Builders of small automation machines (feeders, cutting tables, packing lines) need a servo axis that bolts on where they already use an 80 mm motor, and runs from an ordinary single-phase supply. The product is an AC servo motor with its driver, sold as a kit. The motor works in splash and dust on the machine. The driver hangs in a cabinet, in a row with others. Axes are horizontal, so no holding brake is needed. The motor must report its angle from the moment of power-up. Everything a fitter touches at the control side must be safe while the mains is live. Price matters a great deal: this is a low-cost product, made at 30,000 kits a year.

The motor mates with a machine face with a 70 mm register, 3 mm deep, and four M6 screws on a 90 mm circle. Its shaft is 19 h6, 35 mm long, with a keyway for a 6 x 6 key and an M6 centre thread. Customers keep their leads: 4-way and 9-way plugs at the motor; a 44-way D-sub, a six-pin IEEE 1394 socket and 5.08 mm pluggable terminals at the driver.

| Target | Value |
|---|---|
| Rated output | 1 kW: 3.2 N m at 3000 rpm |
| Peak torque | 7.96 N m |
| Supply | 230 V, single phase |
| Shaft load | 340 N radial at mid-length, 147 N axial |
| Motor length behind the mounting face | 125 mm at most |
| Driver height and depth, without plugs | 210 and 185 mm at most |
| Driver pitch in a row | 65 mm |
| Mass of the kit | 3.7 kg at most |
| Motor protection | IP65 |
| Surroundings | 40 °C; motor on a 250 x 250 mm metal plate |

# The design

**What the ratings ask**

3.2 N m at 314 rad/s is 1005 W. I aim for 0.55 N m/A, so rated torque takes 5.8 A and the peak takes 7.96 / 0.55 = 14.5 A. At that constant the line voltage induced at 3000 rpm is 0.55 x 314 / √3 = 100 V. Rectified 230 V mains gives a link of about 320 V, so there is room for full speed under load.

**A round stator in a square with its corners missing**

The M6 heads sit inside the 80 mm square, so the casing needs four corner recesses. With a 10 mm radius there, a 10 mm screw head clears the wall by 1.2 mm. A 74 mm stator bore then leaves 1.8 mm of wall at each recess.

That wall decides the process. A die-cast pot would need draft: 1.5° over 78.5 mm is 2.1 mm, more than the wall itself. So the housing is a 6063-T6 extrusion, sawn and bored, between a flange and a rear shield die-cast in A380. The same section in steel would add about 0.47 kg and use nearly all the mass allowance.

Four M3 tie screws run through holes in the extruded section. At 0.7 N m each pulls about 0.7 / (0.2 x 0.003) = 1170 N. Friction at the joints holds 4 x 1170 x 0.15 x 0.037 = 26 N m, against a peak of 7.96.

**Twelve teeth, wound one at a time**

Twelve slots and ten poles allow short coils, one to a tooth. A one-piece ring wound by needle is the obvious choice, but the slot is too full. It has 81 mm². Two coil sides of 74 turns of 0.65 mm wire take 63 and their liners 10. The remaining 8 mm² can't hold a 2 mm nozzle's lane of 17 mm². So the stator is twelve segments of 0.5 mm electrical steel, bonded, wound open and closed into a ring with tongue and groove.

Two pairs of coils run in parallel in each phase, so each 0.6 mm wire carries 2.9 A, or 10 A/mm². With 0.76 ohm a phase when hot, copper loses 3 x 5.8² x 0.76 = 77 W. Epoxy round the coil ends leads heat to the housing.

The stator is shrunk in by 0.08 mm. Between 20 and 105 °C aluminium outgrows steel by 11e-6 x 74 x 85 = 0.07 mm, so almost no grip is left. Retaining compound and a 3 mm pin carry the torque. The pin alone would see 7.96 / 0.037 = 215 N, or 30 MPa in shear.

**Rotor and bearings**

Twenty magnets sit in two rows on a laminated core, under a glass-fibre wrap 46 mm across. The gap to the 47 mm stator is 0.5 mm a side. Cogging repeats every 360 / 60 = 6°, so the rows stand 3° apart.

The front bearing is a 6204 at 4 to 18 mm behind the mounting face, held both ways. The rear is a 6002 on a wave spring, free to slide as the housing grows. The 340 N acts 28.5 mm ahead of the front bearing's middle, over a span of 73.5 mm, so the front bearing carries 340 x 102 / 73.5 = 472 N. With the axial load and about 60 N of spring, its fatigue life is about 40,000 h at 3000 rpm. Bending there is 340 x 28.5 / 785 = 12 MPa, small for C45. At the snap ring's groove, 19 mm across, it is 340 x 21.5 / 673 = 11 MPa. Even a notch factor of 5 makes that only 55 MPa, against some 250 MPa that C45 endures in rotating bending.

**Angle and leads**

An optical disc resolves finely, but it needs clean air and a lamp that survives about 100 °C. I put a magnet on the shaft's end instead, 2.8 mm from a board with an angle sensor. Its brass hub keeps the steel shaft away from the field. Motor length comes to 111 mm.

The leads leave through two glass-filled nylon outlets on gaskets. Their screw holes are blind, so water can't pass along the threads. O-rings seal both housing joints and a lip seal the shaft.

**Where the mains stops**

If the control board were live, the host port, encoder, keys and fan would each need their own barrier. I put one barrier on the power board instead, with 7.2 mm of reinforced insulation round a safe corner. Only insulated parts cross it, and the whole control board is safe to touch.

The boards stand 12 mm apart. The three 30 mm link capacitors are too tall for that gap, so the control board's outline stops short of them.

The inverter module is rated 18 A with 40 A peaks; peak torque asks for 14.5 x √2 = 20.5 A. A 50 ohm resistor takes 150 J a braking pulse. That stops 2 x 150 / 314² = 0.003 kg m² from full speed. Heavier loads need an outside resistor, for which there are terminals.

**Getting 42 W out of a narrow box**

The module gives off about 35 W and the rectifier 6 to 7. Without a fan, using the whole 65 mm pitch, six fins 28 mm deep and their base have about 0.058 m². At 7 W/m²K they would run 42 / (0.058 x 7) = 100 K above the cabinet's air, far too hot beside a supply module limited to 85 °C. A 50 mm fan of 18 m³/h warms its air by only 7 K at free flow. It is sunk into 18 mm fins and blows on the base.

The heat sink is one A380 die casting that is also the chassis. It carries the power and control boards, the cover, the earth lug and the plate for two M5 cabinet screws. At this volume the tool pays for that many features; the power parts' pads are milled flat afterwards. The cover is moulded in PC-ABS V0 and slides on from the front.

**Assembly and service**

The stator is wound, shrunk in, pinned and potted, and its power lead is soldered while the housing is open at the rear. The rotor goes into the flange; its snap ring enters from the front, before the lip seal. The stator is guided over the magnets on a fixture. Rear shield and tie screws follow, then the hub and encoder board, which are zeroed together. Four screws free the cap for encoder service.

In the drive, the power parts are screwed to their pads first and soldered to the board last, so their leads carry no strain. Holes in the board let a driver reach the module's and the rectifier's screws later. The resistor's screws are covered, so its two leads must be unsoldered before the board comes off.

**Check against the brief**

- Rated 3.2 N m at 3000 rpm: current and voltage suffice. Temperature is to be tested; I estimate 120 °C in the winding and 105 °C at the housing on the stated plate.
- Peak 7.96 N m: within the module's current; to be tested.
- 230 V single phase: met. The idle link that reaches the driver's terminals stands at 230 x √2 = 325 V, or 358 V with the mains 10% high, and rises to about 375 V in braking. Terminals for 320 V would fall 55 V short, so these are rated 400 V, still at 5.08 mm pitch. A plug of the same rating comes in the box, for the ends of the customer's leads.
- Shaft load: met, at 55 MPa in the notched groove against some 250, and about 40,000 h of bearing fatigue life. Grease life at this heat is to be tested.
- Machine face: met, with a 70 mm register 3 mm high and four 6.5 mm holes on a 90 mm circle. Plugs: met, with all five kinds that the brief names. Shaft: met but for its last 4 mm at the mounting face, which are 20 mm thick for the seal. Can your couplings and pulleys stop 5 mm short of that face?
- Angle at power-up: met, since the field of a magnet with two poles repeats only once a turn.
- Motor length: met, 111 mm of 125.
- Driver: met, 188 mm high of 210 and 166 deep of 185.
- Pitch of 65 mm: it fits, 55 mm wide over its screw heads. The fan breathes from the 10 mm gap, so its flow in a row is to be tested.
- Driver in 40 °C: not shown. The temperatures of its heat sink and inner air must be worked out before release, at the fan's real flow and with braking heat added, against the supply module's 85 °C.
- Mass: about 3.2 kg by estimate, of 3.7; met.
- IP65: to be tested. At full load the seals run at about 105 °C, a little above the 100 °C usual for nitrile in long service. So they are of fluorocarbon rubber (FKM), at a higher price.
- Safe control side: barrier provided; insulation to be tested.
- Cost: not costed. Parts, tools and labour must be priced at 30,000 kits a year before tools are ordered. What price must the kit meet?

Two more weak spots. The housing is too hot to touch at full load. So it carries a hot-surface sign beside its label, and the manual tells the machine's builder to guard it against touch without shutting off its air. The 12 V supply gives about 0.42 A in 70 °C air and the rail may take 0.41 A: 0.03 for the relay, 0.05 for the fan and 0.33 for the 5 V and 15 V converters, if they lose 10 and 20%. So thin a margin must be measured with the driver hot and every load on.

design.py (build123d, millimetres) builds the pieces and their assembly, and ends with product, the parts list, where each made piece names the folder of its shop programs. Its other words: bodies: what moves as one, the first standing still; joins: how the copies of a body hold; joints: a tree, each at 0 in the pose drawn; holds_by: the pair that keeps a setting, or hand, or load; stops: copies that meet at the end of a range; cables: drawn only; order: each copy with the way it comes from, and how far; show: about six seconds of the product at work; stands: false if it is held, hung or bolted down; mounted: what a wall, door or bench holds; in_place: wound, tied or threaded where it sits; carries: the load of its use; yearly: how many are made in a year; spec: the ratings, loads, sizes and flows of such a product; drives: what moves each axis; tools: tool points with their payload. Part 1 of 3:

FILE: design.py
"""1 kW AC servo motor on an 80 mm flange, with its book-style drive."""

import functools
import math

from build123d import *


# ---------------------------------------------------------------- where the two units stand
AXIS_Z = 56  # the motor's axis; both units are bolted down, the motor to a machine and the drive to a cabinet wall
DRIVE_AT, DRIVE_TURN = (-71.5, 26, 16), 15
KEYWAY_TURN = 56

# ---------------------------------------------------------------- screws and boards
PITCH = {2.5: 0.45, 3: 0.5, 4: 0.7, 5: 0.8, 6: 1.0, 10: 1.0}
M3_CLEAR = 3.4
TAG_T, WASHER_T, SPRING_WASHER_T = 0.8, 0.8, 0.5
BOARD_T = 1.6
STOCK = 0.5  # machining stock on die castings
DRAFT, CAST_R = 1.5, 0.8

# ---------------------------------------------------------------- motor casing: z runs from the mounting face to the rear, y is up
FRAME, FLANGE_T, FLANGE_R = 80, 8, 6
SPIGOT_D, SPIGOT_H = 70, 3  # IEC 72 style register, 70 h7
BOLT_CIRCLE, BOLT_D = 90, 6.5
POCKET_RADII, POCKET_ANGLE, POCKET_R = (22, 30.2), 70, 1.5
POCKET_FLOOR = 1.5
FLAT_W, RECESS_R, LOBE_R = 49, 10, 1.5
HOUSING_END, SHIELD_END, CAP_PLATE_END, MOTOR_L = 86.5, 93, 98, 111
TIE_AT = (35.8, 20.5)  # a tie screw at one end of each flat, a cap screw at the other
TIE_L, TIE_SEAT, TIE_NOTCH_W = 85, 88.5, 7.4
TIE_THREAD, TIE_VOID_D = 5.4, 3.6
TIE_HEAD, TIE_SOCKET, TIE_SHANK, TIE_ROLLED = (5.5, 3), (2.5, 1.6), 2.7, 12  # head and socket as ISO 4762 M3
FRONT_BORE, STATOR_D, RAW_BORE = 73, 74, 72.2
UNDERCUT = (0.3, 0.9, 2)  # depth, floor and length of the relief at the stator's step
REGISTER_L, REGISTER_PLAY, REGISTER_WALL = 4, 0.03, 3
O_CORD, O_GROOVE_W, O_GROOVE_H, O_GROOVE_AT = 1.5, 2, 1.2, 1.2
SPIGOT_TURNED = SPIGOT_D - 0.015
LEAD_IN = 0.4
SEAL = (20, 30, 5)  # DIN 3760 lip seal: bore, outside, width
SEAL_AT, SEAL_LIP_D = -2.7, 27
FRONT_BEARING, FRONT_BEARING_AT = (20, 47, 14, 28.6), 4  # 6204: bore, outside, width, inner ring
REAR_BEARING, REAR_BEARING_AT = (15, 32, 9, 20.4), 80  # 6002
BEARING_RELIEF_D, BEARING_RELIEF = 41, 0.7
CLIP_T, CLIP_GROOVE_D, CLIP_GROOVE_W = 1.75, 49.5, 1.85  # DIN 472 for a bore of 47
FRONT_HUB_D, FRONT_HUB_END, FLANGE_WEB = 55, 21.5, 4
REAR_HUB_D, REAR_HUB_AT, REAR_SEAT_PLAY, SHIELD_FLOOR, SHIELD_HOLE_D = 39, 79.5, 0.02, 90.5, 18
CAP_D, CAP_WALL, CAP_EDGE_R = 72, 2.2, 2
CAP_BORE, CAP_SPIGOT_H, CAP_PLAY = 67.8, 2.5, 0.3
CAP_GASKET_D, CAP_GASKET_T, CAP_GASKET_SEAT = 75, 1, 0.8
LABEL, LABEL_R, LABEL_AT, LABEL_T = (41, 30), 2, 37, 0.1
HOT_SIGN, HOT_SIGN_R, HOT_SIGN_AT = 25, 1.5, 72  # a triangle's side, its corners and its place behind the label

# ---------------------------------------------------------------- stator and rotor: 12 slots, 10 poles
STACK_AT, STACK_L, LAMINATION_T = 28.5, 45, 0.5
LAMINATIONS = round(STACK_L / LAMINATION_T)
SLOTS, STATOR_BORE, STATOR_GRIP = 12, 47, 0.08  # 0.01 of the grip is left when the housing is at 105 C: a pin and retaining compound take the torque
TOOTH_W, SHOE_AT, YOKE_AT, SLOT_MOUTH = 6, 24.4, 33, 2.4
JOINT_AT, JOINT_R, JOINT_PLAY = 35.6, 0.7, 0.02  # tongue and groove between two segments
STATOR_PIN, STATOR_PIN_AT, NOTCH_H, NOTCH_PLAY = (3, 4), STACK_AT + STACK_L / 2, 1.6, 0.05  # a pin under the label keys the stator by the notch in a segment's back
PEG, PEG_AT, PEG_H, PEG_PLAY = (2.4, 1.2), 33.1, 2, 0.05  # an insulator's peg in the tooth's root
BRIDGE_T, INSULATOR_DRAFT = 1.5, 0.5
INNER_CHEEK, OUTER_CHEEK = (0.9, 10.4, 5.2), (2, 16.4, 6.5)  # thickness, width, height
POST_D, POST_AT, POST_PLAY = 1.4, 34, 0.2  # on the outer cheek, for the connection ring
LINER_T, LINER_LAP, LINER_END = 0.2, 6.2, 25.5  # its two edges meet in the slot's mouth
WIRE_D, COIL_END_H, COIL_PIN = 0.65, (3.3, 4.5), (27.8, 4.6)  # the wire over its enamel; the coil's end at the shoe and at the yoke
POTTING_BORE = 50
RING_BORE, RING_FLAT, RING_PIN_D, RING_LEAD_D, PHASE_R = 46, 31, 1, 1.4, 28.2
RING_AT = STACK_AT + STACK_L + OUTER_CHEEK[2]
PHASE_ANGLES = (60, 90, 120)
POLES, ROW_OFFSET, CORE_FLAT, CORE_BORE, CORE_RIB = 10, 3, 19.8, 22, 0.6
MAGNET_L, MAGNET_W, MAGNET_T, MAGNET_EDGE = 22.2, 11.6, 3, 1.1  # 0.3 shorter than its row of sheets
WRAP_T = 0.2
DISC_D, DISC_T, DISC_HOLE_D, DISC_HOLE_R = 44, 1.5, 3, 17

# ---------------------------------------------------------------- shaft and encoder
SHAFT_D, SHAFT_OUT = 19, 35  # 19 h6
KEY_W, KEY_DEPTH, KEY_L = 6, 3.5, 26.5  # DIN 6885 keyway for a 6 x 6 key
END_THREAD, END_THREAD_L = 6, 20
JOURNAL_AT, JOURNAL_GRIP, CORE_GRIP = -3.2, 0.01, 0.08  # bearing seats k5
COLLAR_D, NECK_D, TAIL_D, SHAFT_END = 26, 19, 12, 95
GROUND_STEPS, KNURLED_STEP = (0, 1, 5), 3  # the drive end and both journals; the core's seat
SNAP_RING, SNAP_GROOVE_D, SNAP_GROOVE_W = (1.75, 1.2), 19, 1.3  # snap ring SW 20: radial width and thickness
HUB_AF, HUB_H, HUB_THREAD, HUB_STUD, HUB_RELIEF, HUB_TAP_L = 10, 5.2, 5, 7, (3.8, 2), 9
SENSOR_MAGNET, HUB_SEAT_D = (6, 2.5), 6.05
ENCODER_D, ENCODER_AT, ENCODER_SCREW_R, ENCODER_ANGLES = 46, 103, 19, (30, 150, 270)
ENCODER_BOSS_D, ENCODER_THREAD_L = 5.5, 5.5

# ---------------------------------------------------------------- cable outlets and pigtails
OUTLET_AT, OUTLET_BASE, OUTLET_BOX, OUTLET_WALL = 77, (39, 19, 2.5), (22, 14, 13.4), 2
OUTLET_SHIFT, OUTLET_FRONT, OUTLET_SCREWS = 1.5, 4, 29  # the box stands toward the rear of its base
OUTLET_THREAD_L, FEED_THREAD_L = 3.9, 4.8  # blind, so that no water passes the gaskets
GLAND_THREAD, GLAND_Z = 10, 6.6
OUTLET_WINDOW, OUTLET_WINDOW_AT, SPOT_FACE = (17.6, 7), 79.8, 0.2  # the housing is milled bare under the gasket's window
WIRE_SLOT, WIRE_SLOT_X, EARTH_X = (7, 5), -4.4, 5.2  # side by side in that window
BUSH_L = 3.1  # the slot's bush ends at the bore, so that the leads pass between it and the insulator below
GASKET_T, GASKET_SQUEEZE, GASKET_R = 0.5, 0.1, 1.5
OUTLET_GASKET = (OUTLET_BASE[0], OUTLET_BOX[1] + 1.6)
FEED_AT, FEED_BLOCK, FEED_WALL, FEED_SCREWS, FEED_HOLE_D = 101, (25, 13, 9.6), 1.5, 16, 8
POWER_CABLE_D, SIGNAL_CABLE_D, CORE_D = 7, 6, 1.8
FEED_GASKET, FEED_CABLE_HOLE, BUSH_WALL = (FEED_BLOCK[0] + 0.6, FEED_BLOCK[1]), 7.5, 0.7
FERRULE, CORE_LOOP_R = (8.5, 3), 27.5  # inside the cap: a ring crimped on the encoder lead's jacket, and a spare turn of its cores
POWER_PLUG_AT, POWER_PLUG_RISE, POWER_PLUG_ROLL = (90.5, -25, 78.9), 27, 25
SIGNAL_PLUG_AT, SIGNAL_PLUG_RISE = (77, -9, 64.3), 5
PLUG_PITCH = 4.2  # Mini-Universal MATE-N-LOK
HOOD_L, HOOD_SCREWS, HOOD_PLAY = 32, (24, 12.6), 0.5

# ---------------------------------------------------------------- drive: x from the front to the wall, y from the grooved side across, z up
COVER_W, COVER_H, COVER_WALL, COVER_BULGE = 46.5, 172, 2.4, 4
FRONT_T, COVER_DRAFT = 2, 0.55
COVER_EDGE = [(91, COVER_H), (91, 159), (96.3, 154), (96.3, 0)]
TONGUE_END, TONGUE_Z = 157, (2.5, 169.3)  # the far wall runs on to the mounting plate
WAVE = [(COVER_H, 0), (48, 13), (24, 11), (0, 14.5)]  # height, shift toward the rear
RAMP, RAMP_LINES = (7, 22.3), (11.6, 16.1)
GROOVE_AT, GROOVE_PITCH, GROOVES, GROOVE_TOP, GROOVE_W, GROOVE_H = 36.1, 9.9, 5, 163.5, 3, 0.6
LINE_W, LINE_H = 0.8, 0.5
FRONT_LINE = [(19.4, 146), (19.4, 89), (11.6, 83.2), (11.6, -1)]
VENT, VENT_PITCH, VENT_COUNT, VENT_AT = (13, 2.4), (16.5, 6.5), (4, 6), (54, 23)
FLAP_Z, FLAP_T, FLAP_GAP, HEAD_AT = 144.5, 1.6, 0.2, 3.2
PIVOT, PIVOT_D, PIVOT_L, PIVOT_PLAY, EAR_R = (7, 168.5), 2.6, 1.7, 0.2, 3.5
PIVOT_COLLAR = (4.6, 0.55)  # round each pivot; it spreads the flap's cheek by 0.3, so the flap stays where it is put
FLAP_LEAD, FLAP_RAMP = 1, 30  # the rear edge of each cheek and the front of each pivot are ramped, so that the flap is pushed on
NUB_AT, NUB_D, NUB_H, DIMPLE_H = (3.9, 164.5), 1.3, 0.5, 0.25  # a nub clicks into a dimple in each cheek and keeps the flap shut
CHEEK_DEPTH, FLAP_OPEN = 5, 114
TAB_Y, TAB_H, TAB_OUT = (1.6, 12), 5.5, 2
DSUB_AT, DSUB_POSTS, DSUB_SHELL, DSUB_FLANGE = (26.3, 112.2), 47.04, (8, 38.4), (12.5, 53)  # D-sub shell B
DSUB_WINDOW = (11.4, 42.5)  # the standard cut-out for a shell B that is mounted from behind
CN2_AT, CN2_SHELL, CN2_WINDOW = (27.6, 74.7), (15, 8.6), (18.4, 10.6)  # IEEE 1394, six pins
HEADER_Z, HEADER_WAYS, HEADER_PITCH, HEADER_BODY, HEADER_PINS_AT = 35.7, 11, 5.08, (12.5, 9.4, 60), 6.5
HEADER_OUT, HEADER_LATCHES, WINDOW_PLAY = 4, 44, 0.4
LAMP_AT = (38.5, 53.4)
LAMP_TIP, LAMP_FOOT = 2.4, (11, 14)  # it shines through its hole from behind the wall, and stands behind the header's joints
DISPLAY, DISPLAY_Z = (30, 10, 4.6), 161.5
KEYS, KEY_PITCH, KEY_Z, KEY_BODY, KEY_PLUNGER = 4, 6, 150, (4.5, 3.5), (2.6, 8)
PANEL, PANEL_AT, PANEL_Z, PANEL_SCREWS = (36.5, 22), 10, 156.5, 30.5  # the display board
PANEL_BOSS_D, PANEL_PILOT_D, PANEL_PILOT_L = 5, 1.75, 5.6

# ---------------------------------------------------------------- heat sink: x and y are the drive's x and z, z runs from the base's inner face to the fins' tips
SINK_Y, BASE_T, SINK_Z, SINK_FOOT, SINK_GAP = 17, 3, (0.3, 169.5), -16, 0.2
SINK_H = SINK_Y + COVER_BULGE
FENCE_T, BACK_AT, BACK_T, BACK_Y = 4.4, 157.5, 4, 48
FIN_AT, FIN_PITCH, FINS, FIN_ROOT, FIN_DRAFT = 105.6, 8.1, 6, 3, 2
FIN_WAVE, FIN_SLOPE = [(158, -0.3), (102, 5.5), (62, 0), (10, 5.5)], 3.5
EJECTOR_D, EJECTORS = 5.4, [(140.5, 114, 88, 60, 30), (147, 107, 68, 52, 26)]  # heights on the odd and the even fins
LUG, LUG_Y, EARTH_SCREWS, EARTH_Z = 6.5, 20, (2.5, 13), -10
MOUNT_D, MOUNT_HOLE, MOUNT_SLOT = 5.5, (6.8, 164), (36, -10)  # for M5
RIM_T, RIM_Y, BOSS_D = 3.3, 44.4, 6.4
ARM_W, ARMS = 11, [(13, 9), (19, 90), (15.5, 159)]  # tip and height of the three arms that carry the front of the boards and the cover
RIB_T, RIB_AT, RIB_Y, RIB_LAND = 3, 2, -2, 5  # a rib on each arm, whose crest backs the cover's grooved wall
POWER_Y, CONTROL_Y = 32, 20  # the faces of the two boards that look at each other
STANDOFF_AF, STANDOFF_STUD = 5, 6
STANDOFFS = [(24, 90), (40, 90), (31, 159), (64, 159)]
BOARD_BOSSES = [(18, 9), (103, 9), (142, 9), (103, 159), (142, 159)]  # the first takes the header's earth
COVER_BOSSES, BOSS_THREAD_L = [(151.5, 9), (151.5, 160), (32, 8.5), (20.5, 159)], 8
PAD_Y = 20.5  # the milled pads under the power parts
MODULE_AT, MODULE, MODULE_SCREWS, MODULE_ROWS = (130, 100), (22, 44.4, 5.4), 39.3, (11.77, -13.46)  # ST's SDIP-25L, its rows from the line of its screws
BRIDGE_AT, BRIDGE, BRIDGE_HOLE_D, BRIDGE_SCREW = (128, 44), (28.6, 28.6, 7.3), 5.2, 4
BRAKE_AT, BRAKE, BRAKE_SCREWS, BRAKE_TAB = (128, 140), (54, 24, 7), 46, (8, 1.5)
THERMISTOR_AT, THERMISTOR_TURN = (106, 110), 30  # on a boss beside the module, its barrel turned down from the front
MODULE_HOLES = [(MODULE_AT[0], MODULE_AT[1] + k * MODULE_SCREWS / 2) for k in (-1, 1)]
BRAKE_HOLES = [(BRAKE_AT[0] + k * BRAKE_SCREWS / 2, BRAKE_AT[1]) for k in (-1, 1)]
PADS = [(MODULE_AT, MODULE), (BRIDGE_AT, BRIDGE), (BRAKE_AT, BRAKE)]
FAN_AT, FAN, FAN_SCREWS, FAN_Y = (128, 67), (50, 10), 40, 8.5  # it is sunk in the fins and blows on the base
FAN_THREAD_L, GUARD_T = 6, 1
FAN_HOLES = [(FAN_AT[0] + x, FAN_AT[1] + z) for x, z in ((i * FAN_SCREWS / 2, j * FAN_SCREWS / 2) for i in (-1, 1) for j in (-1, 1))]
FAN_LEAD_AT, FAN_LEAD_D = (104.8, 97), 7
FILM_X, FILM_Z, FILM_T, FILM_R, FILM_PLAY = (99, 153), (15, 125), 0.5, 1, 1.5

# ---------------------------------------------------------------- boards of the drive, in its x and z
POWER_OUTLINE = [(3, 4.5), (27, 4.5), (27, 13.5), (37, 13.5), (37, 4.5), (146.5, 4.5), (146.5, 15), (155, 15), (155, 154), (146.5, 154), (146.5, 164), (26, 164), (26, 153.5), (19, 153.5), (19, 68), (3, 68)]
CONTROL_OUTLINE = [(3, 67), (24, 67), (24, 85), (69.5, 85), (69.5, 164), (26, 164), (26, 141), (3, 141)]
BOARD_R, BOARD_HOLE_D, ACCESS_D, BRIDGE_ACCESS_D = 1, 3.2, 7, 9
CAPACITORS, CAPACITOR = [(45.5, 33), (77, 33), (77, 64.5)], (30, 30)  # at 31 x 32 they clear the cover, and stand 3 from the heat sink
RELAY_AT, RELAY = (46, 67.5), (12.7, 29, 15.7)
SUPPLY_AT, SUPPLY = (83, 129.5), (25.4, 45.7, 21.5)
SUPPLY_PINS = [(SUPPLY_AT[0] + x, SUPPLY_AT[1] + z) for x, z in ((-1.5, -19.25), (9.25, -19.25), (9.25, 19.25), (1.25, 19.25))]  # N, L, minus and plus of an IRM-10
LINK_AT, LINK_WAYS, LINK_PITCH, LINK_SOCKET_H = (46, 148), 10, 2.54, 8.5
PANEL_PLUG_AT, PANEL_LOOP = (47, 136), (27, 8, 102)  # the display lead's plug; where its slack hangs down
FAN_PLUG_AT, THERMISTOR_PLUG_AT = (65, 100), (65, 109)
THERMISTOR_LEAD_Z = 103.5  # where its lead passes below the auxiliary supply
LEAD_HOLE_D, PIN_HOLE_D, SNAP_HOLE_D, SNAP_PITCH, SHELL_HOLE_D, DSUB_ROW_AT = 1.5, 1, 2, 10, 1.8, 13.8
# leads of the three power parts about their middles, as (x, z, side)
MODULE_LEGS = ([(MODULE_ROWS[0], 20.85 - s, 0.6) for s in (0, 2.35, 5.95, 8.3, 10.65, 14.25, 16.6, 20.2, 22.55, 24.9, 28.5, 30.85, 34.45, 36.8, 39.15, 41.5)]
               + [(MODULE_ROWS[1], 20.85 - s, 1) for s in (41.45, 36.75, 32.05, 27.35, 20.85, 14.35, 9.65, 4.95, 0.25)])
BRIDGE_LEGS = [(-9, 2.4, 1), (9, 9, 1), (9, -9, 1), (-9, -9, 1)]
BRAKE_LEGS = [(0, 15, 1), (5, 15, 1)]
MODULE_PINS, BRIDGE_PINS, BRAKE_PINS = ([(at[0] + x, at[1] + z) for x, z, _ in legs] for at, legs in ((MODULE_AT, MODULE_LEGS), (BRIDGE_AT, BRIDGE_LEGS), (BRAKE_AT, BRAKE_LEGS)))
HEADER_PINS = [(HEADER_PINS_AT, HEADER_Z + (HEADER_WAYS // 2 - k) * HEADER_PITCH) for k in range(HEADER_WAYS)]
SHELL_PINS = [(7, CN2_AT[1] + k * 3.5) for k in (-1, 1)]


# ================================================================ helpers
def polar(radius, angle):
    return radius * math.cos(math.radians(angle)), radius * math.sin(math.radians(angle))


def turn(point, angle):
    c, s = polar(1, angle)
    return point[0] * c - point[1] * s, point[0] * s + point[1] * c


def four(point):
    return [turn(point, 90 * k) for k in range(4)]


def slope(angle):
    return math.tan(math.radians(angle))


def shift_at(wave, height):
    for (z0, x0), (z1, x1) in zip(wave, wave[1:]):
        if height >= z1 or (z1, x1) == wave[-1]:
            return x0 + (x1 - x0) * (height - z0) / (z1 - z0)


TIES, CAP_SCREWS = four((-TIE_AT[0], TIE_AT[1])), four(TIE_AT)
BOLTS = four(polar(BOLT_CIRCLE / 2, 45))
ENCODER_SCREWS = [polar(ENCODER_SCREW_R, a) for a in ENCODER_ANGLES]


def polygon(points, plane=Plane.XY, radius=0):
    with BuildSketch(plane) as sketch:
        Polygon(*points, align=None)
        if radius:
            fillet(sketch.vertices(), radius)
    return sketch.sketch


def rounded(corners, plane=Plane.XY):
    """A polygon whose corners are (x, y) or (x, y, radius)."""
    with BuildSketch(plane) as sketch:
        Polygon(*[c[:2] for c in corners], align=None)
        for radius in sorted({c[2] for c in corners if any(c[2:])}):
            fillet([v for v in sketch.vertices() if any(c[2:] == (radius,) and math.dist(c[:2], (v.X, v.Y)) < 1e-4 for c in corners)], radius)
    return sketch.sketch


def profile(points):
    """Half a section about z, as (radius, z)."""
    return rounded(points, Plane.XZ)


def ring(inner, outer, z0, z1):
    return profile([(inner / 2, z0), (outer / 2, z0), (outer / 2, z1), (inner / 2, z1)])


def rectangle(x0, x1, y0, y1, radius=0):
    return polygon([(x0, y0), (x1, y0), (x1, y1), (x0, y1)], radius=radius)


def circle(diameter, at=(0, 0)):
    with BuildSketch() as sketch:
        with Locations(at):
            Circle(diameter / 2)
    return sketch.sketch


def drafted(sketch, start, end, angle=DRAFT):
    """A flat sketch drawn from z = start to z = end, narrowing on its way."""
    face = sketch.face()
    body = Solid.extrude_taper(face if face.normal_at().Z > 0 else -face, (0, 0, abs(end - start)), angle)
    return (body if end > start else body.mirror(Plane.XY)).translate((0, 0, start))


def boss(diameter, at, start, end, angle=DRAFT):
    """A cast boss of that diameter at its top, with a fillet at its root."""
    height, way = abs(end - start), math.copysign(1, end - start)
    root = diameter / 2 + height * slope(angle)
    with BuildPart() as post:
        revolve(profile([(0, start - way), (root + 1, start - way), (root + 1, start), (root, start, CAST_R), (diameter / 2, end), (0, end)]), Axis.Z)
    return post.part.translate((*at, 0))


def block(x0, x1, y0, y1, z0, z1):
    return Solid.make_box(x1 - x0, y1 - y0, z1 - z0, Plane((x0, y0, z0)))


def drill_depth(size, depth):
    return depth + 1.5 * PITCH[size] + 0.1


def tapped(size, depth, point=118):
    """A blind tapped hole from z = 0 downward, with its drilled end."""
    core, floor = (size - PITCH[size]) / 2, -drill_depth(size, depth)
    with BuildPart() as hole:
        revolve(profile([(0, 0), (size / 2, 0), (size / 2, -depth), (core, -depth), (core, floor), (0, floor - core / slope(point / 2))]), Axis.Z)
    return hole.part


def lobed_points():
    """The motor's section: four flats with a recess between each two, as (x, y, corner radius)."""
    a, b = FRAME / 2, FLAT_W / 2
    return [(*turn(p, 90 * k), r) for k in range(4) for *p, r in ((a, b, LOBE_R), (b, b, RECESS_R), (b, a, LOBE_R))]


def register(bore, face, way):
    """The outside of a shield's register with its O-ring groove, from the joint face to its tip."""
    r, groove = (bore - REGISTER_PLAY) / 2, bore / 2 - O_GROOVE_H
    steps = [(r, 0), (r, O_GROOVE_AT), (groove, O_GROOVE_AT), (groove, O_GROOVE_AT + O_GROOVE_W), (r, O_GROOVE_AT + O_GROOVE_W), (r, REGISTER_L - LEAD_IN), (r - LEAD_IN, REGISTER_L)]
    return [(radius, face + way * z) for radius, z in steps]


# ================================================================ motor casing
def flange_bore():
    """Seal seat, bearing seat and clip groove, from the spigot to the hub's end."""
    seat, clip = FRONT_BEARING[1] / 2, FRONT_BEARING_AT + FRONT_BEARING[2]
    relief, seal_end = FRONT_BEARING_AT - BEARING_RELIEF, SEAL_AT + SEAL[2]
    return [(SEAL[1] / 2 + LEAD_IN, -SPIGOT_H), (SEAL[1] / 2, -SPIGOT_H + LEAD_IN), (SEAL[1] / 2, seal_end), (SEAL_LIP_D / 2, seal_end), (SEAL_LIP_D / 2, relief),
            (BEARING_RELIEF_D / 2, relief), (BEARING_RELIEF_D / 2, FRONT_BEARING_AT), (seat, FRONT_BEARING_AT), (seat, clip), (CLIP_GROOVE_D / 2, clip),
            (CLIP_GROOVE_D / 2, clip + CLIP_GROOVE_W), (seat, clip + CLIP_GROOVE_W), (seat, FRONT_HUB_END - LEAD_IN), (seat + LEAD_IN, FRONT_HUB_END)]


@functools.cache
def flange_casting():
    front, rear, tip, end = -SPIGOT_H - STOCK, FLANGE_T + STOCK, FLANGE_T + REGISTER_L + STOCK, FRONT_HUB_END + STOCK
    hub, seat, outer, inner = FRONT_HUB_D / 2, FRONT_BEARING[1] / 2 - STOCK, FRONT_BORE / 2 + STOCK, FRONT_BORE / 2 - REGISTER_WALL
    lip, relief, lean = SEAL_LIP_D / 2 - STOCK, FRONT_BEARING_AT - BEARING_RELIEF + STOCK, slope(2 * DRAFT)
    with BuildSketch() as pocket:
        Circle(POCKET_RADII[1] + 0.1)
        Circle(POCKET_RADII[0], mode=Mode.SUBTRACT)
        Polygon((0, 0), polar(FRAME, -POCKET_ANGLE / 2), polar(FRAME, POCKET_ANGLE / 2), align=None, mode=Mode.INTERSECT)
        fillet(pocket.vertices(), POCKET_R)
    with BuildPart() as casting:
        add(drafted(rectangle(-FRAME / 2, FRAME / 2, -FRAME / 2, FRAME / 2, FLANGE_R), -STOCK, rear))
        Cylinder(SPIGOT_D / 2 - 0.5, 2 * end, mode=Mode.SUBTRACT)
        revolve(profile([(lip, front), (SPIGOT_D / 2 + STOCK, front), (SPIGOT_D / 2 + STOCK + SPIGOT_H * lean, -STOCK, CAST_R), (outer + 1.5, -STOCK), (outer + 1.5, rear), (outer + 0.2, rear, CAST_R), (outer, tip),
                         (inner + 0.4, tip), (inner, FLANGE_WEB, 1.5), (hub + 0.6, FLANGE_WEB, 1.5), (hub, end),
                         (seat, end), (seat - 0.6, relief, CAST_R), (lip - 0.4, relief)]), Axis.Z)
        hollow = drafted(pocket.sketch, front, POCKET_FLOOR, 2 * DRAFT)
        with PolarLocations(0, 4):
            add(hollow.fillet(CAST_R, hollow.edges().group_by(Axis.Z)[-1]), mode=Mode.SUBTRACT)
    return casting.part


def make_flange():
    far, spigot = FRAME, SPIGOT_TURNED / 2
    with BuildPart() as flange:
        add(flange_casting())
        revolve(profile([*flange_bore(), (FRONT_HUB_D / 2 + 2, FRONT_HUB_END), (FRONT_HUB_D / 2 + 2, FLANGE_T + REGISTER_L), *register(FRONT_BORE, FLANGE_T, 1)[::-1],
                         (far, FLANGE_T), (far, 0), (spigot, 0), (spigot, -SPIGOT_H + LEAD_IN), (spigot - LEAD_IN, -SPIGOT_H)]), Axis.Z, mode=Mode.INTERSECT)
        with Locations(*BOLTS):
            Hole(BOLT_D / 2)
        with Locations(*[(*p, FLANGE_T) for p in TIES]):
            add(tapped(3, TIE_THREAD, 140), mode=Mode.SUBTRACT)
    return flange.part


def housing_bore():
    length, step = HOUSING_END - FLANGE_T, STACK_AT - FLANGE_T
    relief = [(STATOR_D / 2 + UNDERCUT[0], step), (STATOR_D / 2 + UNDERCUT[0], step + UNDERCUT[1]), (STATOR_D / 2, step + UNDERCUT[2])]
    return [(FRONT_BORE / 2 + LEAD_IN, 0), (FRONT_BORE / 2, 2 * LEAD_IN), (FRONT_BORE / 2, step), *relief, (STATOR_D / 2, length - 2 * LEAD_IN), (STATOR_D / 2 + LEAD_IN, length)]


def make_housing():
    length = HOUSING_END - FLANGE_T
    with BuildPart() as housing:
        with BuildSketch():
            add(rounded(lobed_points()))
            with Locations(*TIES, *CAP_SCREWS):
                Circle(TIE_VOID_D / 2, mode=Mode.SUBTRACT)
        extrude(amount=length)
        revolve(profile([(0, 0), *housing_bore(), (0, length)]), Axis.Z, mode=Mode.SUBTRACT)
        with BuildSketch(Plane.XZ.offset(-FRAME / 2)):
            with Locations((0, OUTLET_WINDOW_AT - FLANGE_T)):
                SlotOverall(*OUTLET_WINDOW)
        extrude(amount=SPOT_FACE, mode=Mode.SUBTRACT)
        with BuildSketch(Plane.XZ.offset(-FRAME / 2)):
            with Locations((WIRE_SLOT_X, OUTLET_WINDOW_AT - FLANGE_T)):
                SlotOverall(*WIRE_SLOT)
            with Locations((EARTH_X, OUTLET_WINDOW_AT - FLANGE_T)):
                Circle(3 / 2)
        extrude(amount=FRAME / 4, mode=Mode.SUBTRACT)
        with Locations(Plane((-FRAME / 2, 0, STATOR_PIN_AT - FLANGE_T), z_dir=(-1, 0, 0))):
            Hole(STATOR_PIN[0] / 2, FRAME / 4)
        with Locations(*[Plane((k * OUTLET_SCREWS / 2, FRAME / 2, OUTLET_AT - FLANGE_T), z_dir=(0, 1, 0)) for k in (-1, 1)]):
            add(tapped(3, OUTLET_THREAD_L, 140), mode=Mode.SUBTRACT)
    return housing.part


def shield_bore():
    seat, start, floor = (REAR_BEARING[1] + REAR_SEAT_PLAY) / 2, REAR_HUB_AT - HOUSING_END, SHIELD_FLOOR - HOUSING_END
    return [(seat + LEAD_IN, start), (seat, start + LEAD_IN), (seat, floor), (SHIELD_HOLE_D / 2, floor)]


@functools.cache
def shield_casting():
    rear, floor, start, tip = SHIELD_END - HOUSING_END, SHIELD_FLOOR - HOUSING_END, REAR_HUB_AT - HOUSING_END - STOCK, -REGISTER_L - STOCK
    hub, seat, outer, inner = REAR_HUB_D / 2, REAR_BEARING[1] / 2 - STOCK, STATOR_D / 2 + STOCK, STATOR_D / 2 - REGISTER_WALL
    spigot, top, hole = (CAP_BORE - CAP_PLAY) / 2, rear + CAP_SPIGOT_H, SHIELD_HOLE_D / 2
    half = TIE_NOTCH_W / 2
    notch = rounded([(-FRAME / 2 - 2, TIE_AT[1] - half, 0), (-TIE_AT[0] + half - 0.6, TIE_AT[1] - half, half - 0.6), (-TIE_AT[0] + half - 0.6, FLAT_W / 2 + 3, 0), (-FRAME / 2 - 2, FLAT_W / 2 + 3, 0)])
    with BuildPart() as casting:
        add(drafted(rounded(lobed_points()), -STOCK, rear + STOCK))
        Cylinder(inner + 1, FRAME, mode=Mode.SUBTRACT)
        revolve(profile([(hole, floor - STOCK), (seat - 0.5, floor - STOCK, CAST_R), (seat, start), (hub, start), (hub + 0.5, floor, CAST_R), (inner - 0.4, floor, CAST_R),
                         (inner, tip), (outer, tip), (outer + 0.2, -STOCK, CAST_R), (outer + 1.5, -STOCK), (outer + 1.5, rear + STOCK), (spigot + STOCK + 0.1, rear + STOCK, CAST_R), (spigot + STOCK, top),
                         (spigot - 2, top), (spigot - 2.3, rear, CAST_R), (hole + 0.2, rear)]), Axis.Z)
        with PolarLocations(0, 4):
            add(drafted(notch, rear + STOCK, TIE_SEAT - HOUSING_END, 2 * DRAFT), mode=Mode.SUBTRACT)
        for at in ENCODER_SCREWS:
            add(boss(ENCODER_BOSS_D, at, rear, ENCODER_AT - HOUSING_END + STOCK))
    return casting.part


def make_rear_shield():
    rear, posts, spigot = SHIELD_END - HOUSING_END, ENCODER_AT - HOUSING_END, (CAP_BORE - CAP_PLAY) / 2
    start, top = REAR_HUB_AT - HOUSING_END, rear + CAP_SPIGOT_H
    with BuildPart() as shield:
        add(shield_casting())
        revolve(profile([*shield_bore()[::-1], (REAR_HUB_D / 2 + 2, start), (REAR_HUB_D / 2 + 2, -REGISTER_L), *register(STATOR_D, 0, -1)[::-1], (FRAME, 0), (FRAME, rear),
                         (spigot, rear), (spigot, top - LEAD_IN), (spigot - LEAD_IN, top), (spigot - LEAD_IN, posts), (SHIELD_HOLE_D / 2, posts)]), Axis.Z, mode=Mode.INTERSECT)
        with Locations(*TIES):
            Hole(M3_CLEAR / 2)
        with Locations(*CAP_SCREWS):
            Hole(3 / 2)
        with Locations(*[(*p, posts) for p in ENCODER_SCREWS]):
            add(tapped(2.5, ENCODER_THREAD_L), mode=Mode.SUBTRACT)
    return shield.part


@functools.cache
def cap_casting():
    plate, height = CAP_PLATE_END - SHIELD_END, MOTOR_L - SHIELD_END
    pad, pad_end = FEED_BLOCK[0] / 2 + 0.5, FEED_AT - SHIELD_END + FEED_BLOCK[1] / 2 + 0.3
    with BuildPart() as casting:
        root = CAP_D / 2 + (height - plate) * slope(DRAFT)
        revolve(profile([(0, 0), (root + 1, 0), (root + 1, plate), (root, plate, CAST_R), (CAP_D / 2, height, CAP_EDGE_R), (0, height)]), Axis.Z)
        add(drafted(rounded(lobed_points()), 0, plate))
        add(drafted(rectangle(-pad, pad, CAP_D / 4, FRAME / 2 + 2), 0, pad_end) & block(-pad, pad, 0, FRAME / 2, 0, pad_end))
        room = drafted(circle(CAP_BORE), 0, height - CAP_WALL)
        add(room.fillet(1, [room.edges().sort_by(Axis.Z)[-1]]), mode=Mode.SUBTRACT)
        add(drafted(circle(CAP_GASKET_D + 0.8), 0, CAP_GASKET_SEAT, 2 * DRAFT), mode=Mode.SUBTRACT)
    return casting.part


def make_encoder_cap():
    with BuildPart() as cap:
        add(cap_casting())
        with Locations(*CAP_SCREWS):
            Hole(M3_CLEAR / 2)
        with BuildSketch(Plane.XZ.offset(-FRAME / 2)):
            with Locations((0, FEED_AT - SHIELD_END)):
                Circle(FEED_CABLE_HOLE / 2)
        extrude(amount=FRAME / 4, mode=Mode.SUBTRACT)
        with Locations(*[Plane((k * FEED_SCREWS / 2, FRAME / 2, FEED_AT - SHIELD_END), z_dir=(0, 1, 0)) for k in (-1, 1)]):
            add(tapped(3, FEED_THREAD_L, 140), mode=Mode.SUBTRACT)
    return cap.part


def tie_outline(thread):
    """A tie screw from its tip to its crown, as (radius, z)."""
    (head, height), run_out = TIE_HEAD, TIE_ROLLED - TIE_L
    return [(0, -TIE_L), (1.1, -TIE_L), (thread / 2, 0.4 - TIE_L), (thread / 2, run_out), (TIE_SHANK / 2, run_out), (TIE_SHANK / 2, 0),
            (head / 2, 0), (head / 2, height - 0.3), (head / 2 - 0.3, height), (0, height)]


def make_tie_screw():
    with BuildPart() as screw:
        revolve(profile(tie_outline(3)), Axis.Z)
        with BuildSketch(Plane.XY.offset(TIE_HEAD[1])):
            RegularPolygon(TIE_SOCKET[0] / 2, 6, major_radius=False)
        extrude(amount=-TIE_SOCKET[1], mode=Mode.SUBTRACT)
    return screw.part


def make_cap_gasket():
    with BuildPart() as gasket:
        revolve(ring(CAP_BORE, CAP_GASKET_D, 0, CAP_GASKET_T), Axis.Z)
    return gasket.part


def make_label():
    with BuildPart() as label:
        with BuildSketch():
            RectangleRounded(*LABEL, LABEL_R)
        extrude(amount=LABEL_T)
    return label.part


# ================================================================ stator
HALF_PITCH = 180 / SLOTS
COIL_L = STACK_L + 2 * BRIDGE_T  # between its two ends


def tooth_points():
    """One tooth with its share of the yoke, from inside the bore to beyond the back."""
    tip = (SHOE_AT * math.sin(math.radians(HALF_PITCH)) - SLOT_MOUTH / 2) / math.cos(math.radians(HALF_PITCH))
    side = [turn((STATOR_BORE / 2 - 1, -SLOT_MOUTH / 2), HALF_PITCH), (SHOE_AT, tip), (SHOE_AT, TOOTH_W / 2), (YOKE_AT, TOOTH_W / 2), (YOKE_AT, YOKE_AT * slope(HALF_PITCH)), polar(STATOR_D, HALF_PITCH)]
    return [(x, -y) for x, y in side] + side[::-1]


def make_stator_lamination():
    # a segment: twelve stacks are wound one by one and then closed to a ring; the strip comes coated with bonding varnish, which insulates the sheets
    with BuildPart() as lamination:
        with BuildSketch():
            Polygon(*tooth_points(), align=None)
            Circle((STATOR_D + STATOR_GRIP) / 2, mode=Mode.INTERSECT)
            Circle(STATOR_BORE / 2, mode=Mode.SUBTRACT)
            with Locations(polar(JOINT_AT, HALF_PITCH)):
                Circle(JOINT_R)
            with Locations(polar(JOINT_AT, -HALF_PITCH)):
                Circle(JOINT_R + JOINT_PLAY, mode=Mode.SUBTRACT)
            with Locations((STATOR_D / 2, 0)):
                Rectangle(2 * NOTCH_H, STATOR_PIN[0] + NOTCH_PLAY, mode=Mode.SUBTRACT)
            with Locations((PEG_AT, 0)):
                SlotOverall(*PEG, mode=Mode.SUBTRACT)
        extrude(amount=LAMINATION_T)
    return lamination.part


def make_tooth_insulator():
    """It caps one end of a tooth: a bridge for the coil's end between two cheeks."""
    with BuildPart() as insulator:
        add(drafted(rectangle(SHOE_AT - 0.5, YOKE_AT + 0.5, -TOOTH_W / 2, TOOTH_W / 2), 0, BRIDGE_T, INSULATOR_DRAFT))
        for x, (thickness, width, height) in ((SHOE_AT - INNER_CHEEK[0], INNER_CHEEK), (YOKE_AT, OUTER_CHEEK)):
            add(drafted(rectangle(x, x + thickness, -width / 2, width / 2), 0, height, INSULATOR_DRAFT))
        add(drafted(circle(POST_D, (POST_AT, 0)), OUTER_CHEEK[2], OUTER_CHEEK[2] + BOARD_T, 2 * DRAFT))
        with BuildSketch():
            with Locations((PEG_AT, 0)):
                SlotOverall(*[size - PEG_PLAY for size in PEG])
        extrude(amount=-PEG_H, taper=2 * DRAFT)
    return insulator.part


def slot_middle(x, inset):
    return x * slope(HALF_PITCH) - inset / math.cos(math.radians(HALF_PITCH))


def liner_points(inset):
    """Over the shoe, along the tooth, under the yoke and back down the middle of the slot, that far from the iron and the slot's middle."""
    shoe, yoke, flank = SHOE_AT + inset, YOKE_AT - inset, TOOTH_W / 2 + inset
    return [(shoe, LINER_LAP), (shoe, flank), (yoke, flank), (yoke, slot_middle(yoke, inset)), turn((LINER_END, -inset), HALF_PITCH)]


def make_slot_liner():
    # the winding machine cuts and creases it from the roll; its last leg is folded over the finished coil and parts it from the next phase
    outside, inside = ([(*point, radius * (0 < k < 4)) for k, point in enumerate(liner_points(inset))] for inset, radius in ((0, 2 * LINER_T), (LINER_T, LINER_T)))
    with BuildPart() as liner:
        extrude(rounded(outside + inside[::-1]), COIL_L / 2, both=True)
    return liner.part


LINER_SIDES = (Location(), Rot(180, 0, 0))
TOOTH_ENDS = [side * Pos(0, 0, STACK_L / 2) for side in LINER_SIDES[::-1]]  # front and rear, from the stack's middle


@functools.cache
def make_coil():
    # 74 turns in seven layers, drawn as one block; two neighbours wound against each other lie in series, two such pairs in parallel to each phase
    with BuildPart() as coil:
        for x, end in zip((SHOE_AT + LINER_T, YOKE_AT - LINER_T), COIL_END_H):
            with BuildSketch(Plane.YZ.offset(x)):
                RectangleRounded(2 * slot_middle(x, LINER_T), COIL_L + 2 * end, end)
        loft()
        Box(FRAME, TOOTH_W + 2 * LINER_T, COIL_L, mode=Mode.SUBTRACT)
        with Locations(*LINER_SIDES):
            add(make_slot_liner(), mode=Mode.SUBTRACT)
        with BuildSketch(Plane.XY.offset(COIL_L / 2 + 1)):
            with Locations(*[(COIL_PIN[0], k * COIL_PIN[1]) for k in (-1, 1)]):
                Circle(WIRE_D / 2)
        extrude(amount=OUTER_CHEEK[2] - BRIDGE_T + BOARD_T - 0.5)
    return coil.part


def make_potting(rear):
    """Resin round the coils' ends, which leads their heat to the housing; about the stack's middle."""
    # the resin that fills the slots, the notches and the rim of the bore isn't drawn
    bore, outside, step, top = POTTING_BORE / 2, (STATOR_D if rear else FRONT_BORE) / 2, YOKE_AT + OUTER_CHEEK[0] - 0.5, OUTER_CHEEK[2]
    section = [(bore, BRIDGE_T), (step, BRIDGE_T), (step, 0), (outside, 0), (outside, top), (bore, top)]
    with BuildPart() as resin:
        revolve(profile([(r, (STACK_L / 2 + z) * (1 if rear else -1)) for r, z in section]), Axis.Z)
        with PolarLocations(0, SLOTS):
            add([make_coil(), TOOTH_ENDS[rear] * make_tooth_insulator()], mode=Mode.SUBTRACT)
        if rear:  # a plug in the housing's slot keeps the way free for the leads
            add(block(-OUTLET_WINDOW[0] / 2, OUTLET_WINDOW[0] / 2, POST_AT, FRAME, OUTLET_WINDOW_AT - OUTLET_WINDOW[1] / 2 - STATOR_PIN_AT, STACK_L), mode=Mode.SUBTRACT)
    return resin.part


COIL_PINS = [turn((COIL_PIN[0], side * COIL_PIN[1]), 360 / SLOTS * k) for k in range(SLOTS) for side in (-1, 1)]
PHASE_PINS = [polar(PHASE_R, a) for a in PHASE_ANGLES]


def make_connection_ring():
    with BuildPart() as board:
        with BuildSketch():
            Circle(POST_AT)
            with PolarLocations(POST_AT, SLOTS):
                Circle((POST_D + POST_PLAY) / 2, mode=Mode.SUBTRACT)
            add(rectangle(-POST_AT, POST_AT, RING_FLAT, FRAME), mode=Mode.SUBTRACT)  # the leads pass here
        extrude(amount=BOARD_T)
        Hole(RING_BORE / 2)
        with Locations(*COIL_PINS):
            Hole(RING_PIN_D / 2)
        with Locations(*PHASE_PINS):
            Hole(RING_LEAD_D / 2)
    return board.part


# ================================================================ rotor
def shaft_steps():
    """Diameter, start and end of each step, from the drive end."""
    collar, core, neck = FRONT_BEARING_AT + FRONT_BEARING[2], STACK_AT - DISC_T, STACK_AT + STACK_L + DISC_T + 1
    tail = REAR_BEARING_AT + REAR_BEARING[2] + LEAD_IN
    return [(SHAFT_D, -SHAFT_OUT, JOURNAL_AT - 1), (FRONT_BEARING[0] + JOURNAL_GRIP, JOURNAL_AT, collar), (COLLAR_D, collar, core), (CORE_BORE + CORE_GRIP, core, neck),
            (NECK_D, neck, REAR_BEARING_AT), (REAR_BEARING[0] + JOURNAL_GRIP, REAR_BEARING_AT, tail), (TAIL_D, tail, SHAFT_END)]


def shaft_outline(stock=0):
    """The shaft's outside as (radius, z); stock stays on the seats that are ground."""
    points = []
    for k, (diameter, start, end) in enumerate(shaft_steps()):
        r = diameter / 2 + stock * (k in GROUND_STEPS)
        points += [(r - LEAD_IN, start), (r, start + LEAD_IN)] if k in (0, 2) else [(r, start)]
        points += [(r, end - LEAD_IN), (r - LEAD_IN, end)] if k >= 2 else [(r, end)]
    return points


def make_shaft():
    with BuildPart() as shaft:
        revolve(profile([(0, -SHAFT_OUT), *shaft_outline(), (0, SHAFT_END)]), Axis.Z)
        revolve(ring(SNAP_GROOVE_D, COLLAR_D, FRONT_BEARING_AT - SNAP_GROOVE_W, FRONT_BEARING_AT), Axis.Z, mode=Mode.SUBTRACT)
        with BuildSketch(Plane.XZ.offset(KEY_DEPTH - SHAFT_D / 2)):
            with Locations((0, -SHAFT_OUT)):
                SlotOverall(2 * KEY_L, KEY_W, rotation=90)
        extrude(amount=-KEY_W, mode=Mode.SUBTRACT)
        with Locations(Location((0, 0, -SHAFT_OUT), (180, 0, 0))):
            add(tapped(END_THREAD, END_THREAD_L), mode=Mode.SUBTRACT)
        with Locations((0, 0, SHAFT_END)):
            add(tapped(HUB_THREAD, HUB_TAP_L), mode=Mode.SUBTRACT)
    return shaft.part


def core_points():
    """Ten flats for the magnets, with a rib between each two."""
    half = MAGNET_W / 2 + 0.05
    flat = [(CORE_FLAT + CORE_RIB, -half), (CORE_FLAT, -half), (CORE_FLAT, half), (CORE_FLAT + CORE_RIB, half)]
    return [turn(p, 360 / POLES * k) for k in range(POLES) for p in flat]


def make_rotor_lamination():
    # the strip comes coated with bonding varnish, which insulates the sheets
    with BuildPart() as lamination:
        extrude(polygon(core_points()), LAMINATION_T, dir=(0, 0, 1))
        Hole(CORE_BORE / 2)
    return lamination.part


def make_magnet():
    with BuildPart() as magnet:
        with BuildSketch():
            with BuildLine():
                edge = Polyline((MAGNET_EDGE, MAGNET_W / 2), (0, MAGNET_W / 2), (0, -MAGNET_W / 2), (MAGNET_EDGE, -MAGNET_W / 2))
                ThreePointArc(edge @ 1, (MAGNET_T, 0), edge @ 0)
            make_face()
        extrude(amount=MAGNET_L / 2, both=True)
    return magnet.part


def make_magnet_wrap():
    with BuildPart() as wrap:
        revolve(ring(2 * (CORE_FLAT + MAGNET_T), 2 * (CORE_FLAT + MAGNET_T + WRAP_T), 0, STACK_L), Axis.Z)
    return wrap.part


def make_balancing_disc():
    with BuildPart() as disc:
        revolve(ring(CORE_BORE, DISC_D, 0, DISC_T), Axis.Z)
        with PolarLocations(DISC_HOLE_R, POLES):
            Hole(DISC_HOLE_D / 2)
    return disc.part


def make_magnet_hub():
    stud, (neck, neck_l) = HUB_THREAD / 2, HUB_RELIEF
    with BuildPart() as hub:
        with BuildSketch():
            RegularPolygon(HUB_AF / 2, 6, major_radius=False)
        extrude(amount=HUB_H)
        revolve(profile([(0, 0), (neck / 2, 0), (neck / 2, -neck_l), (stud, -neck_l), (stud, -HUB_STUD + 0.6), (stud - 0.6, -HUB_STUD), (0, -HUB_STUD)]), Axis.Z)
        with Locations((0, 0, HUB_H)):
            Hole(HUB_SEAT_D / 2, SENSOR_MAGNET[1])
    return hub.part


def make_encoder_board():
    with BuildPart() as board:
        extrude(circle(ENCODER_D), BOARD_T)
        with Locations(*ENCODER_SCREWS):
            Hole(2.7 / 2)
    return board.part


# ================================================================ cable outlets: z is up from the motor's top, y runs toward its front
def outlet_room():
    (w, l, h), wall = OUTLET_BOX, OUTLET_WALL
    return drafted(rectangle(-w / 2 + wall, w / 2 - wall, -l / 2 - OUTLET_SHIFT + wall, l / 2 - OUTLET_SHIFT - OUTLET_FRONT, 1), 0, h - wall, 1)


def make_power_outlet(thread=GLAND_THREAD):
    (base_w, base_l, base_t), (w, l, h) = OUTLET_BASE, OUTLET_BOX
    front = l / 2 - OUTLET_SHIFT
    with BuildPart() as outlet:
        add(drafted(rectangle(-base_w / 2, base_w / 2, -base_l / 2, base_l / 2, 2), 0, base_t, 1))
        add(drafted(rectangle(-w / 2, w / 2, front - l, front + 2, 1.5), 0, h, 1))
        add(block(-w / 2 + 2.5, w / 2 - 2.5, front, base_l, -1, h) + block(-w, w, front, base_l, base_t, h + 1), mode=Mode.SUBTRACT)  # room for the gland's nut
        add(outlet_room(), mode=Mode.SUBTRACT)
        with BuildSketch(Plane.XZ.offset(-front)):
            with Locations((0, GLAND_Z)):
                Circle(thread / 2)
        extrude(amount=OUTLET_FRONT + 1, mode=Mode.SUBTRACT)
        with GridLocations(OUTLET_SCREWS, 0, 2, 1):
            Hole(M3_CLEAR / 2)
    return outlet.part


def make_power_outlet_gasket():
    with BuildPart() as gasket:
        with BuildSketch():
            with Locations((0, -OUTLET_SHIFT)):
                RectangleRounded(*OUTLET_GASKET, GASKET_R)
            with Locations((0, OUTLET_AT - OUTLET_WINDOW_AT)):
                SlotOverall(*OUTLET_WINDOW, mode=Mode.SUBTRACT)
            with GridLocations(OUTLET_SCREWS, 0, 2, 1):
                Circle(M3_CLEAR / 2, mode=Mode.SUBTRACT)
        extrude(amount=GASKET_T)
    return gasket.part

def outlet_pins():
    """The holes for the grommet and the two screws."""
    holes = [(FEED_HOLE_D, 0), *[(M3_CLEAR, k * FEED_SCREWS / 2) for k in (-1, 1)]]
    return [drafted(circle(diameter + 0.2, (x, 0)), 0, FEED_BLOCK[2], 0.6) for diameter, x in holes]


def make_encoder_outlet():
    w, l, h = FEED_BLOCK
    with BuildPart() as outlet:
        add(drafted(rectangle(-w / 2, w / 2, -l / 2, l / 2, 1.5), 0, FEED_WALL + 0.5, 1))
        add(drafted(circle(FEED_HOLE_D + 2 * FEED_WALL + 0.4), 0, h, 1))
        for k in (-1, 1):
            add(drafted(circle(7, (k * FEED_SCREWS / 2, 0)), 0, h, 1))
            add(drafted(rectangle(*sorted((k * (w / 2 - 0.2), k * (w / 2 - 2))), -l / 2 + 1, l / 2 - 1), 0, h, 1))
        add(outlet_pins(), mode=Mode.SUBTRACT)
    return outlet.part


def make_encoder_outlet_gasket():
    with BuildPart() as gasket:
        with BuildSketch():
            RectangleRounded(*FEED_GASKET, GASKET_R)
            Circle(FEED_CABLE_HOLE / 2, mode=Mode.SUBTRACT)
            with GridLocations(FEED_SCREWS, 0, 2, 1):
                Circle(M3_CLEAR / 2, mode=Mode.SUBTRACT)
        extrude(amount=GASKET_T)
    return gasket.part


# ================================================================ the drive's cover and flap
def along_wave(points, top=COVER_H + 1):
    """A plan of (x, y), swept down the side of the cover along its wave."""
    heights = [top, *[z for z, _ in WAVE[1:-1]], -1]
    with BuildPart() as band:
        for z0, z1 in zip(heights, heights[1:]):
            way = Vector(shift_at(WAVE, z1) - shift_at(WAVE, z0), 0, z1 - z0)
            extrude(polygon(points, Plane((shift_at(WAVE, z0), 0, z0))), way.length, dir=way.normalized())
    return band.part


def along_x(sketch, start, end, angle=1):
    """A sketch in (y, z), drawn along the drive's x and narrowing on its way."""
    return drafted(sketch, start, end, angle).moved(Location(Plane.YZ))


def far_side(x):
    return COVER_W + x * slope(COVER_DRAFT)


def cover_skin(wall=0.0):
    """The cover's outside; with a wall, what lies that far within it, opening toward the rear."""
    front, rear, lean = FRONT_T * wall / COVER_WALL, TONGUE_END + 10 * bool(wall), slope(COVER_DRAFT) * bool(wall)
    near, end, spread = wall - COVER_BULGE + 20 * lean, wall + 20 * lean, rear * lean
    with BuildPart() as skin:
        extrude(polygon([(front, near), (rear, near - spread), (rear, far_side(rear) - wall), (front, far_side(front) - wall)]), COVER_H, dir=(0, 0, 1))
        extrude(polygon([(0, end), (rear, end - spread), (rear, COVER_H - end + spread), (0, COVER_H - end)], Plane.XZ), FRAME, both=True, mode=Mode.INTERSECT)
        run = (RAMP[1] - RAMP[0]) / COVER_BULGE
        add(along_wave([(-20, wall + 27 * lean), (RAMP[0], wall), (RAMP[1] + 2 * run, wall - COVER_BULGE - 2), (-20, wall - COVER_BULGE - 2)]), mode=Mode.SUBTRACT)
    return skin.part


def cheek_points(gap=0.0):
    """The flap's cheek in (x, z), with its corner radii; with a gap, the recess that it swings in."""
    x, z = PIVOT
    if gap:
        swing = EAR_R * math.sqrt(2) + 0.8
        return [(-1, FLAP_Z - gap - 0.5, 0), (CHEEK_DEPTH + gap, FLAP_Z + 1.8, 0), (CHEEK_DEPTH + gap, z - swing, 0), (x + swing, z - swing, swing - 0.5), (x + swing, COVER_H + 1, 0), (-1, COVER_H + 1, 0)]
    return [(0, FLAP_Z, 0), (CHEEK_DEPTH, FLAP_Z + 2.1, 0), (CHEEK_DEPTH, z - EAR_R, 0), (x + EAR_R, z - EAR_R + 0.5, 2.5), (x + EAR_R, COVER_H, 0), (0, COVER_H, 0)]


def across(sketch, y0, y1):
    """A sketch in (x, z), drawn across the drive."""
    return Solid.extrude(sketch.face().moved(Location(Plane.XZ.offset(-y0))), (0, y1 - y0, 0))


def dee(width, length, taper, radius):
    """A D-sub's outline in (y, z), its narrow side away from the board."""
    return polygon([(-width / 2, -length / 2), (width / 2, -length / 2 + taper), (width / 2, length / 2 - taper), (-width / 2, length / 2)], radius=radius)


HEADER_Y = POWER_Y - HEADER_BODY[1] / 2
KEY_YS = [COVER_W / 2 + KEY_PITCH * (k - (KEYS - 1) / 2) for k in range(KEYS)]
PANEL_SCREW_YS = [COVER_W / 2 + k * PANEL_SCREWS / 2 for k in (-1, 1)]


@functools.cache
def cover_room():
    """The inside of the cover, with the walls that stand in behind the flap."""
    t = FRONT_T
    cheek, swing = FLAP_T + FLAP_GAP + t, EAR_R * math.sqrt(2) + 0.8
    with BuildPart() as room:
        add(cover_skin(COVER_WALL))
        add(along_x(rectangle(-5, COVER_W + 5, FLAP_Z - 0.6 - t, COVER_H + 5), 0, HEAD_AT + t, 3), mode=Mode.SUBTRACT)
        for y0, y1 in ((-6, cheek + 0.2), (COVER_W - cheek - 0.2, COVER_W + 6)):
            add(along_x(rectangle(y0, y1, FLAP_Z - t, COVER_H + 5), 0, CHEEK_DEPTH + t), mode=Mode.SUBTRACT)
            add(along_x(rectangle(y0, y1, PIVOT[1] - swing - t, COVER_H + 5), 0, PIVOT[0] + swing + t), mode=Mode.SUBTRACT)
    return room.part


def front_windows():
    with BuildSketch(Plane.YZ) as windows:
        with Locations(DSUB_AT):
            RectangleRounded(*DSUB_WINDOW, 1.5)
            SlotCenterToCenter(DSUB_POSTS, 7.5, rotation=90)
        with Locations(CN2_AT):
            Rectangle(*CN2_WINDOW)
            Rectangle(CN2_WINDOW[0] + 5, CN2_WINDOW[1] / 2)
        with Locations((HEADER_Y, HEADER_Z)):
            Rectangle(HEADER_BODY[1] + 2 * WINDOW_PLAY, HEADER_BODY[2] + 2 * WINDOW_PLAY)
        with Locations(*[(POWER_Y - HEADER_BODY[1], HEADER_Z + k * HEADER_LATCHES / 2) for k in (-1, 1)]):
            Rectangle(3.6, 6)
        with Locations(LAMP_AT):
            Circle(1.7)
        with Locations((COVER_W / 2, DISPLAY_Z)):
            Rectangle(DISPLAY[0] - 1, DISPLAY[1] - 1)
        with Locations(*[(y, KEY_Z) for y in KEY_YS]):
            Circle(KEY_PLUNGER[0] / 2 + 0.3)
    return windows.sketch


def behind_cover(reach):
    """What lies behind the cover's rear edge, up to the far wall."""
    edge = [(COVER_EDGE[0][0], COVER_H + reach), *COVER_EDGE[1:-1], (COVER_EDGE[-1][0], -reach)]
    return across(polygon([*edge, (TONGUE_END + reach, -reach), (TONGUE_END + reach, COVER_H + reach)]), -reach, COVER_W - COVER_WALL)


def pivot():
    """Along z, with its ramp toward -x."""
    (collar, height), r = PIVOT_COLLAR, PIVOT_D / 2
    with BuildPart() as pin:
        revolve(profile([(0, 0), (collar / 2, 0), (collar / 2, height), (r, height), (r, PIVOT_L - LEAD_IN), (r - LEAD_IN, PIVOT_L), (0, PIVOT_L)]), Axis.Z)
        foot = PIVOT_L - FLAP_LEAD
        extrude(polygon([(-r, foot), (r, foot + PIVOT_D * slope(FLAP_RAMP)), (-r, PIVOT_L + 1)], Plane.XZ), r, both=True, mode=Mode.SUBTRACT)
    return pin.part


def nub(height):
    """A flat dome on z = 0."""
    with BuildPart() as dome:
        with BuildSketch(Plane.XZ):
            with BuildLine():
                TangentArc((0, height), (NUB_D / 2, 0), tangent=(1, 0))
                Polyline((NUB_D / 2, 0), (NUB_D / 2, -0.1), (0, -0.1), (0, height))
            make_face()
        revolve(axis=Axis.Z)
    return dome.part
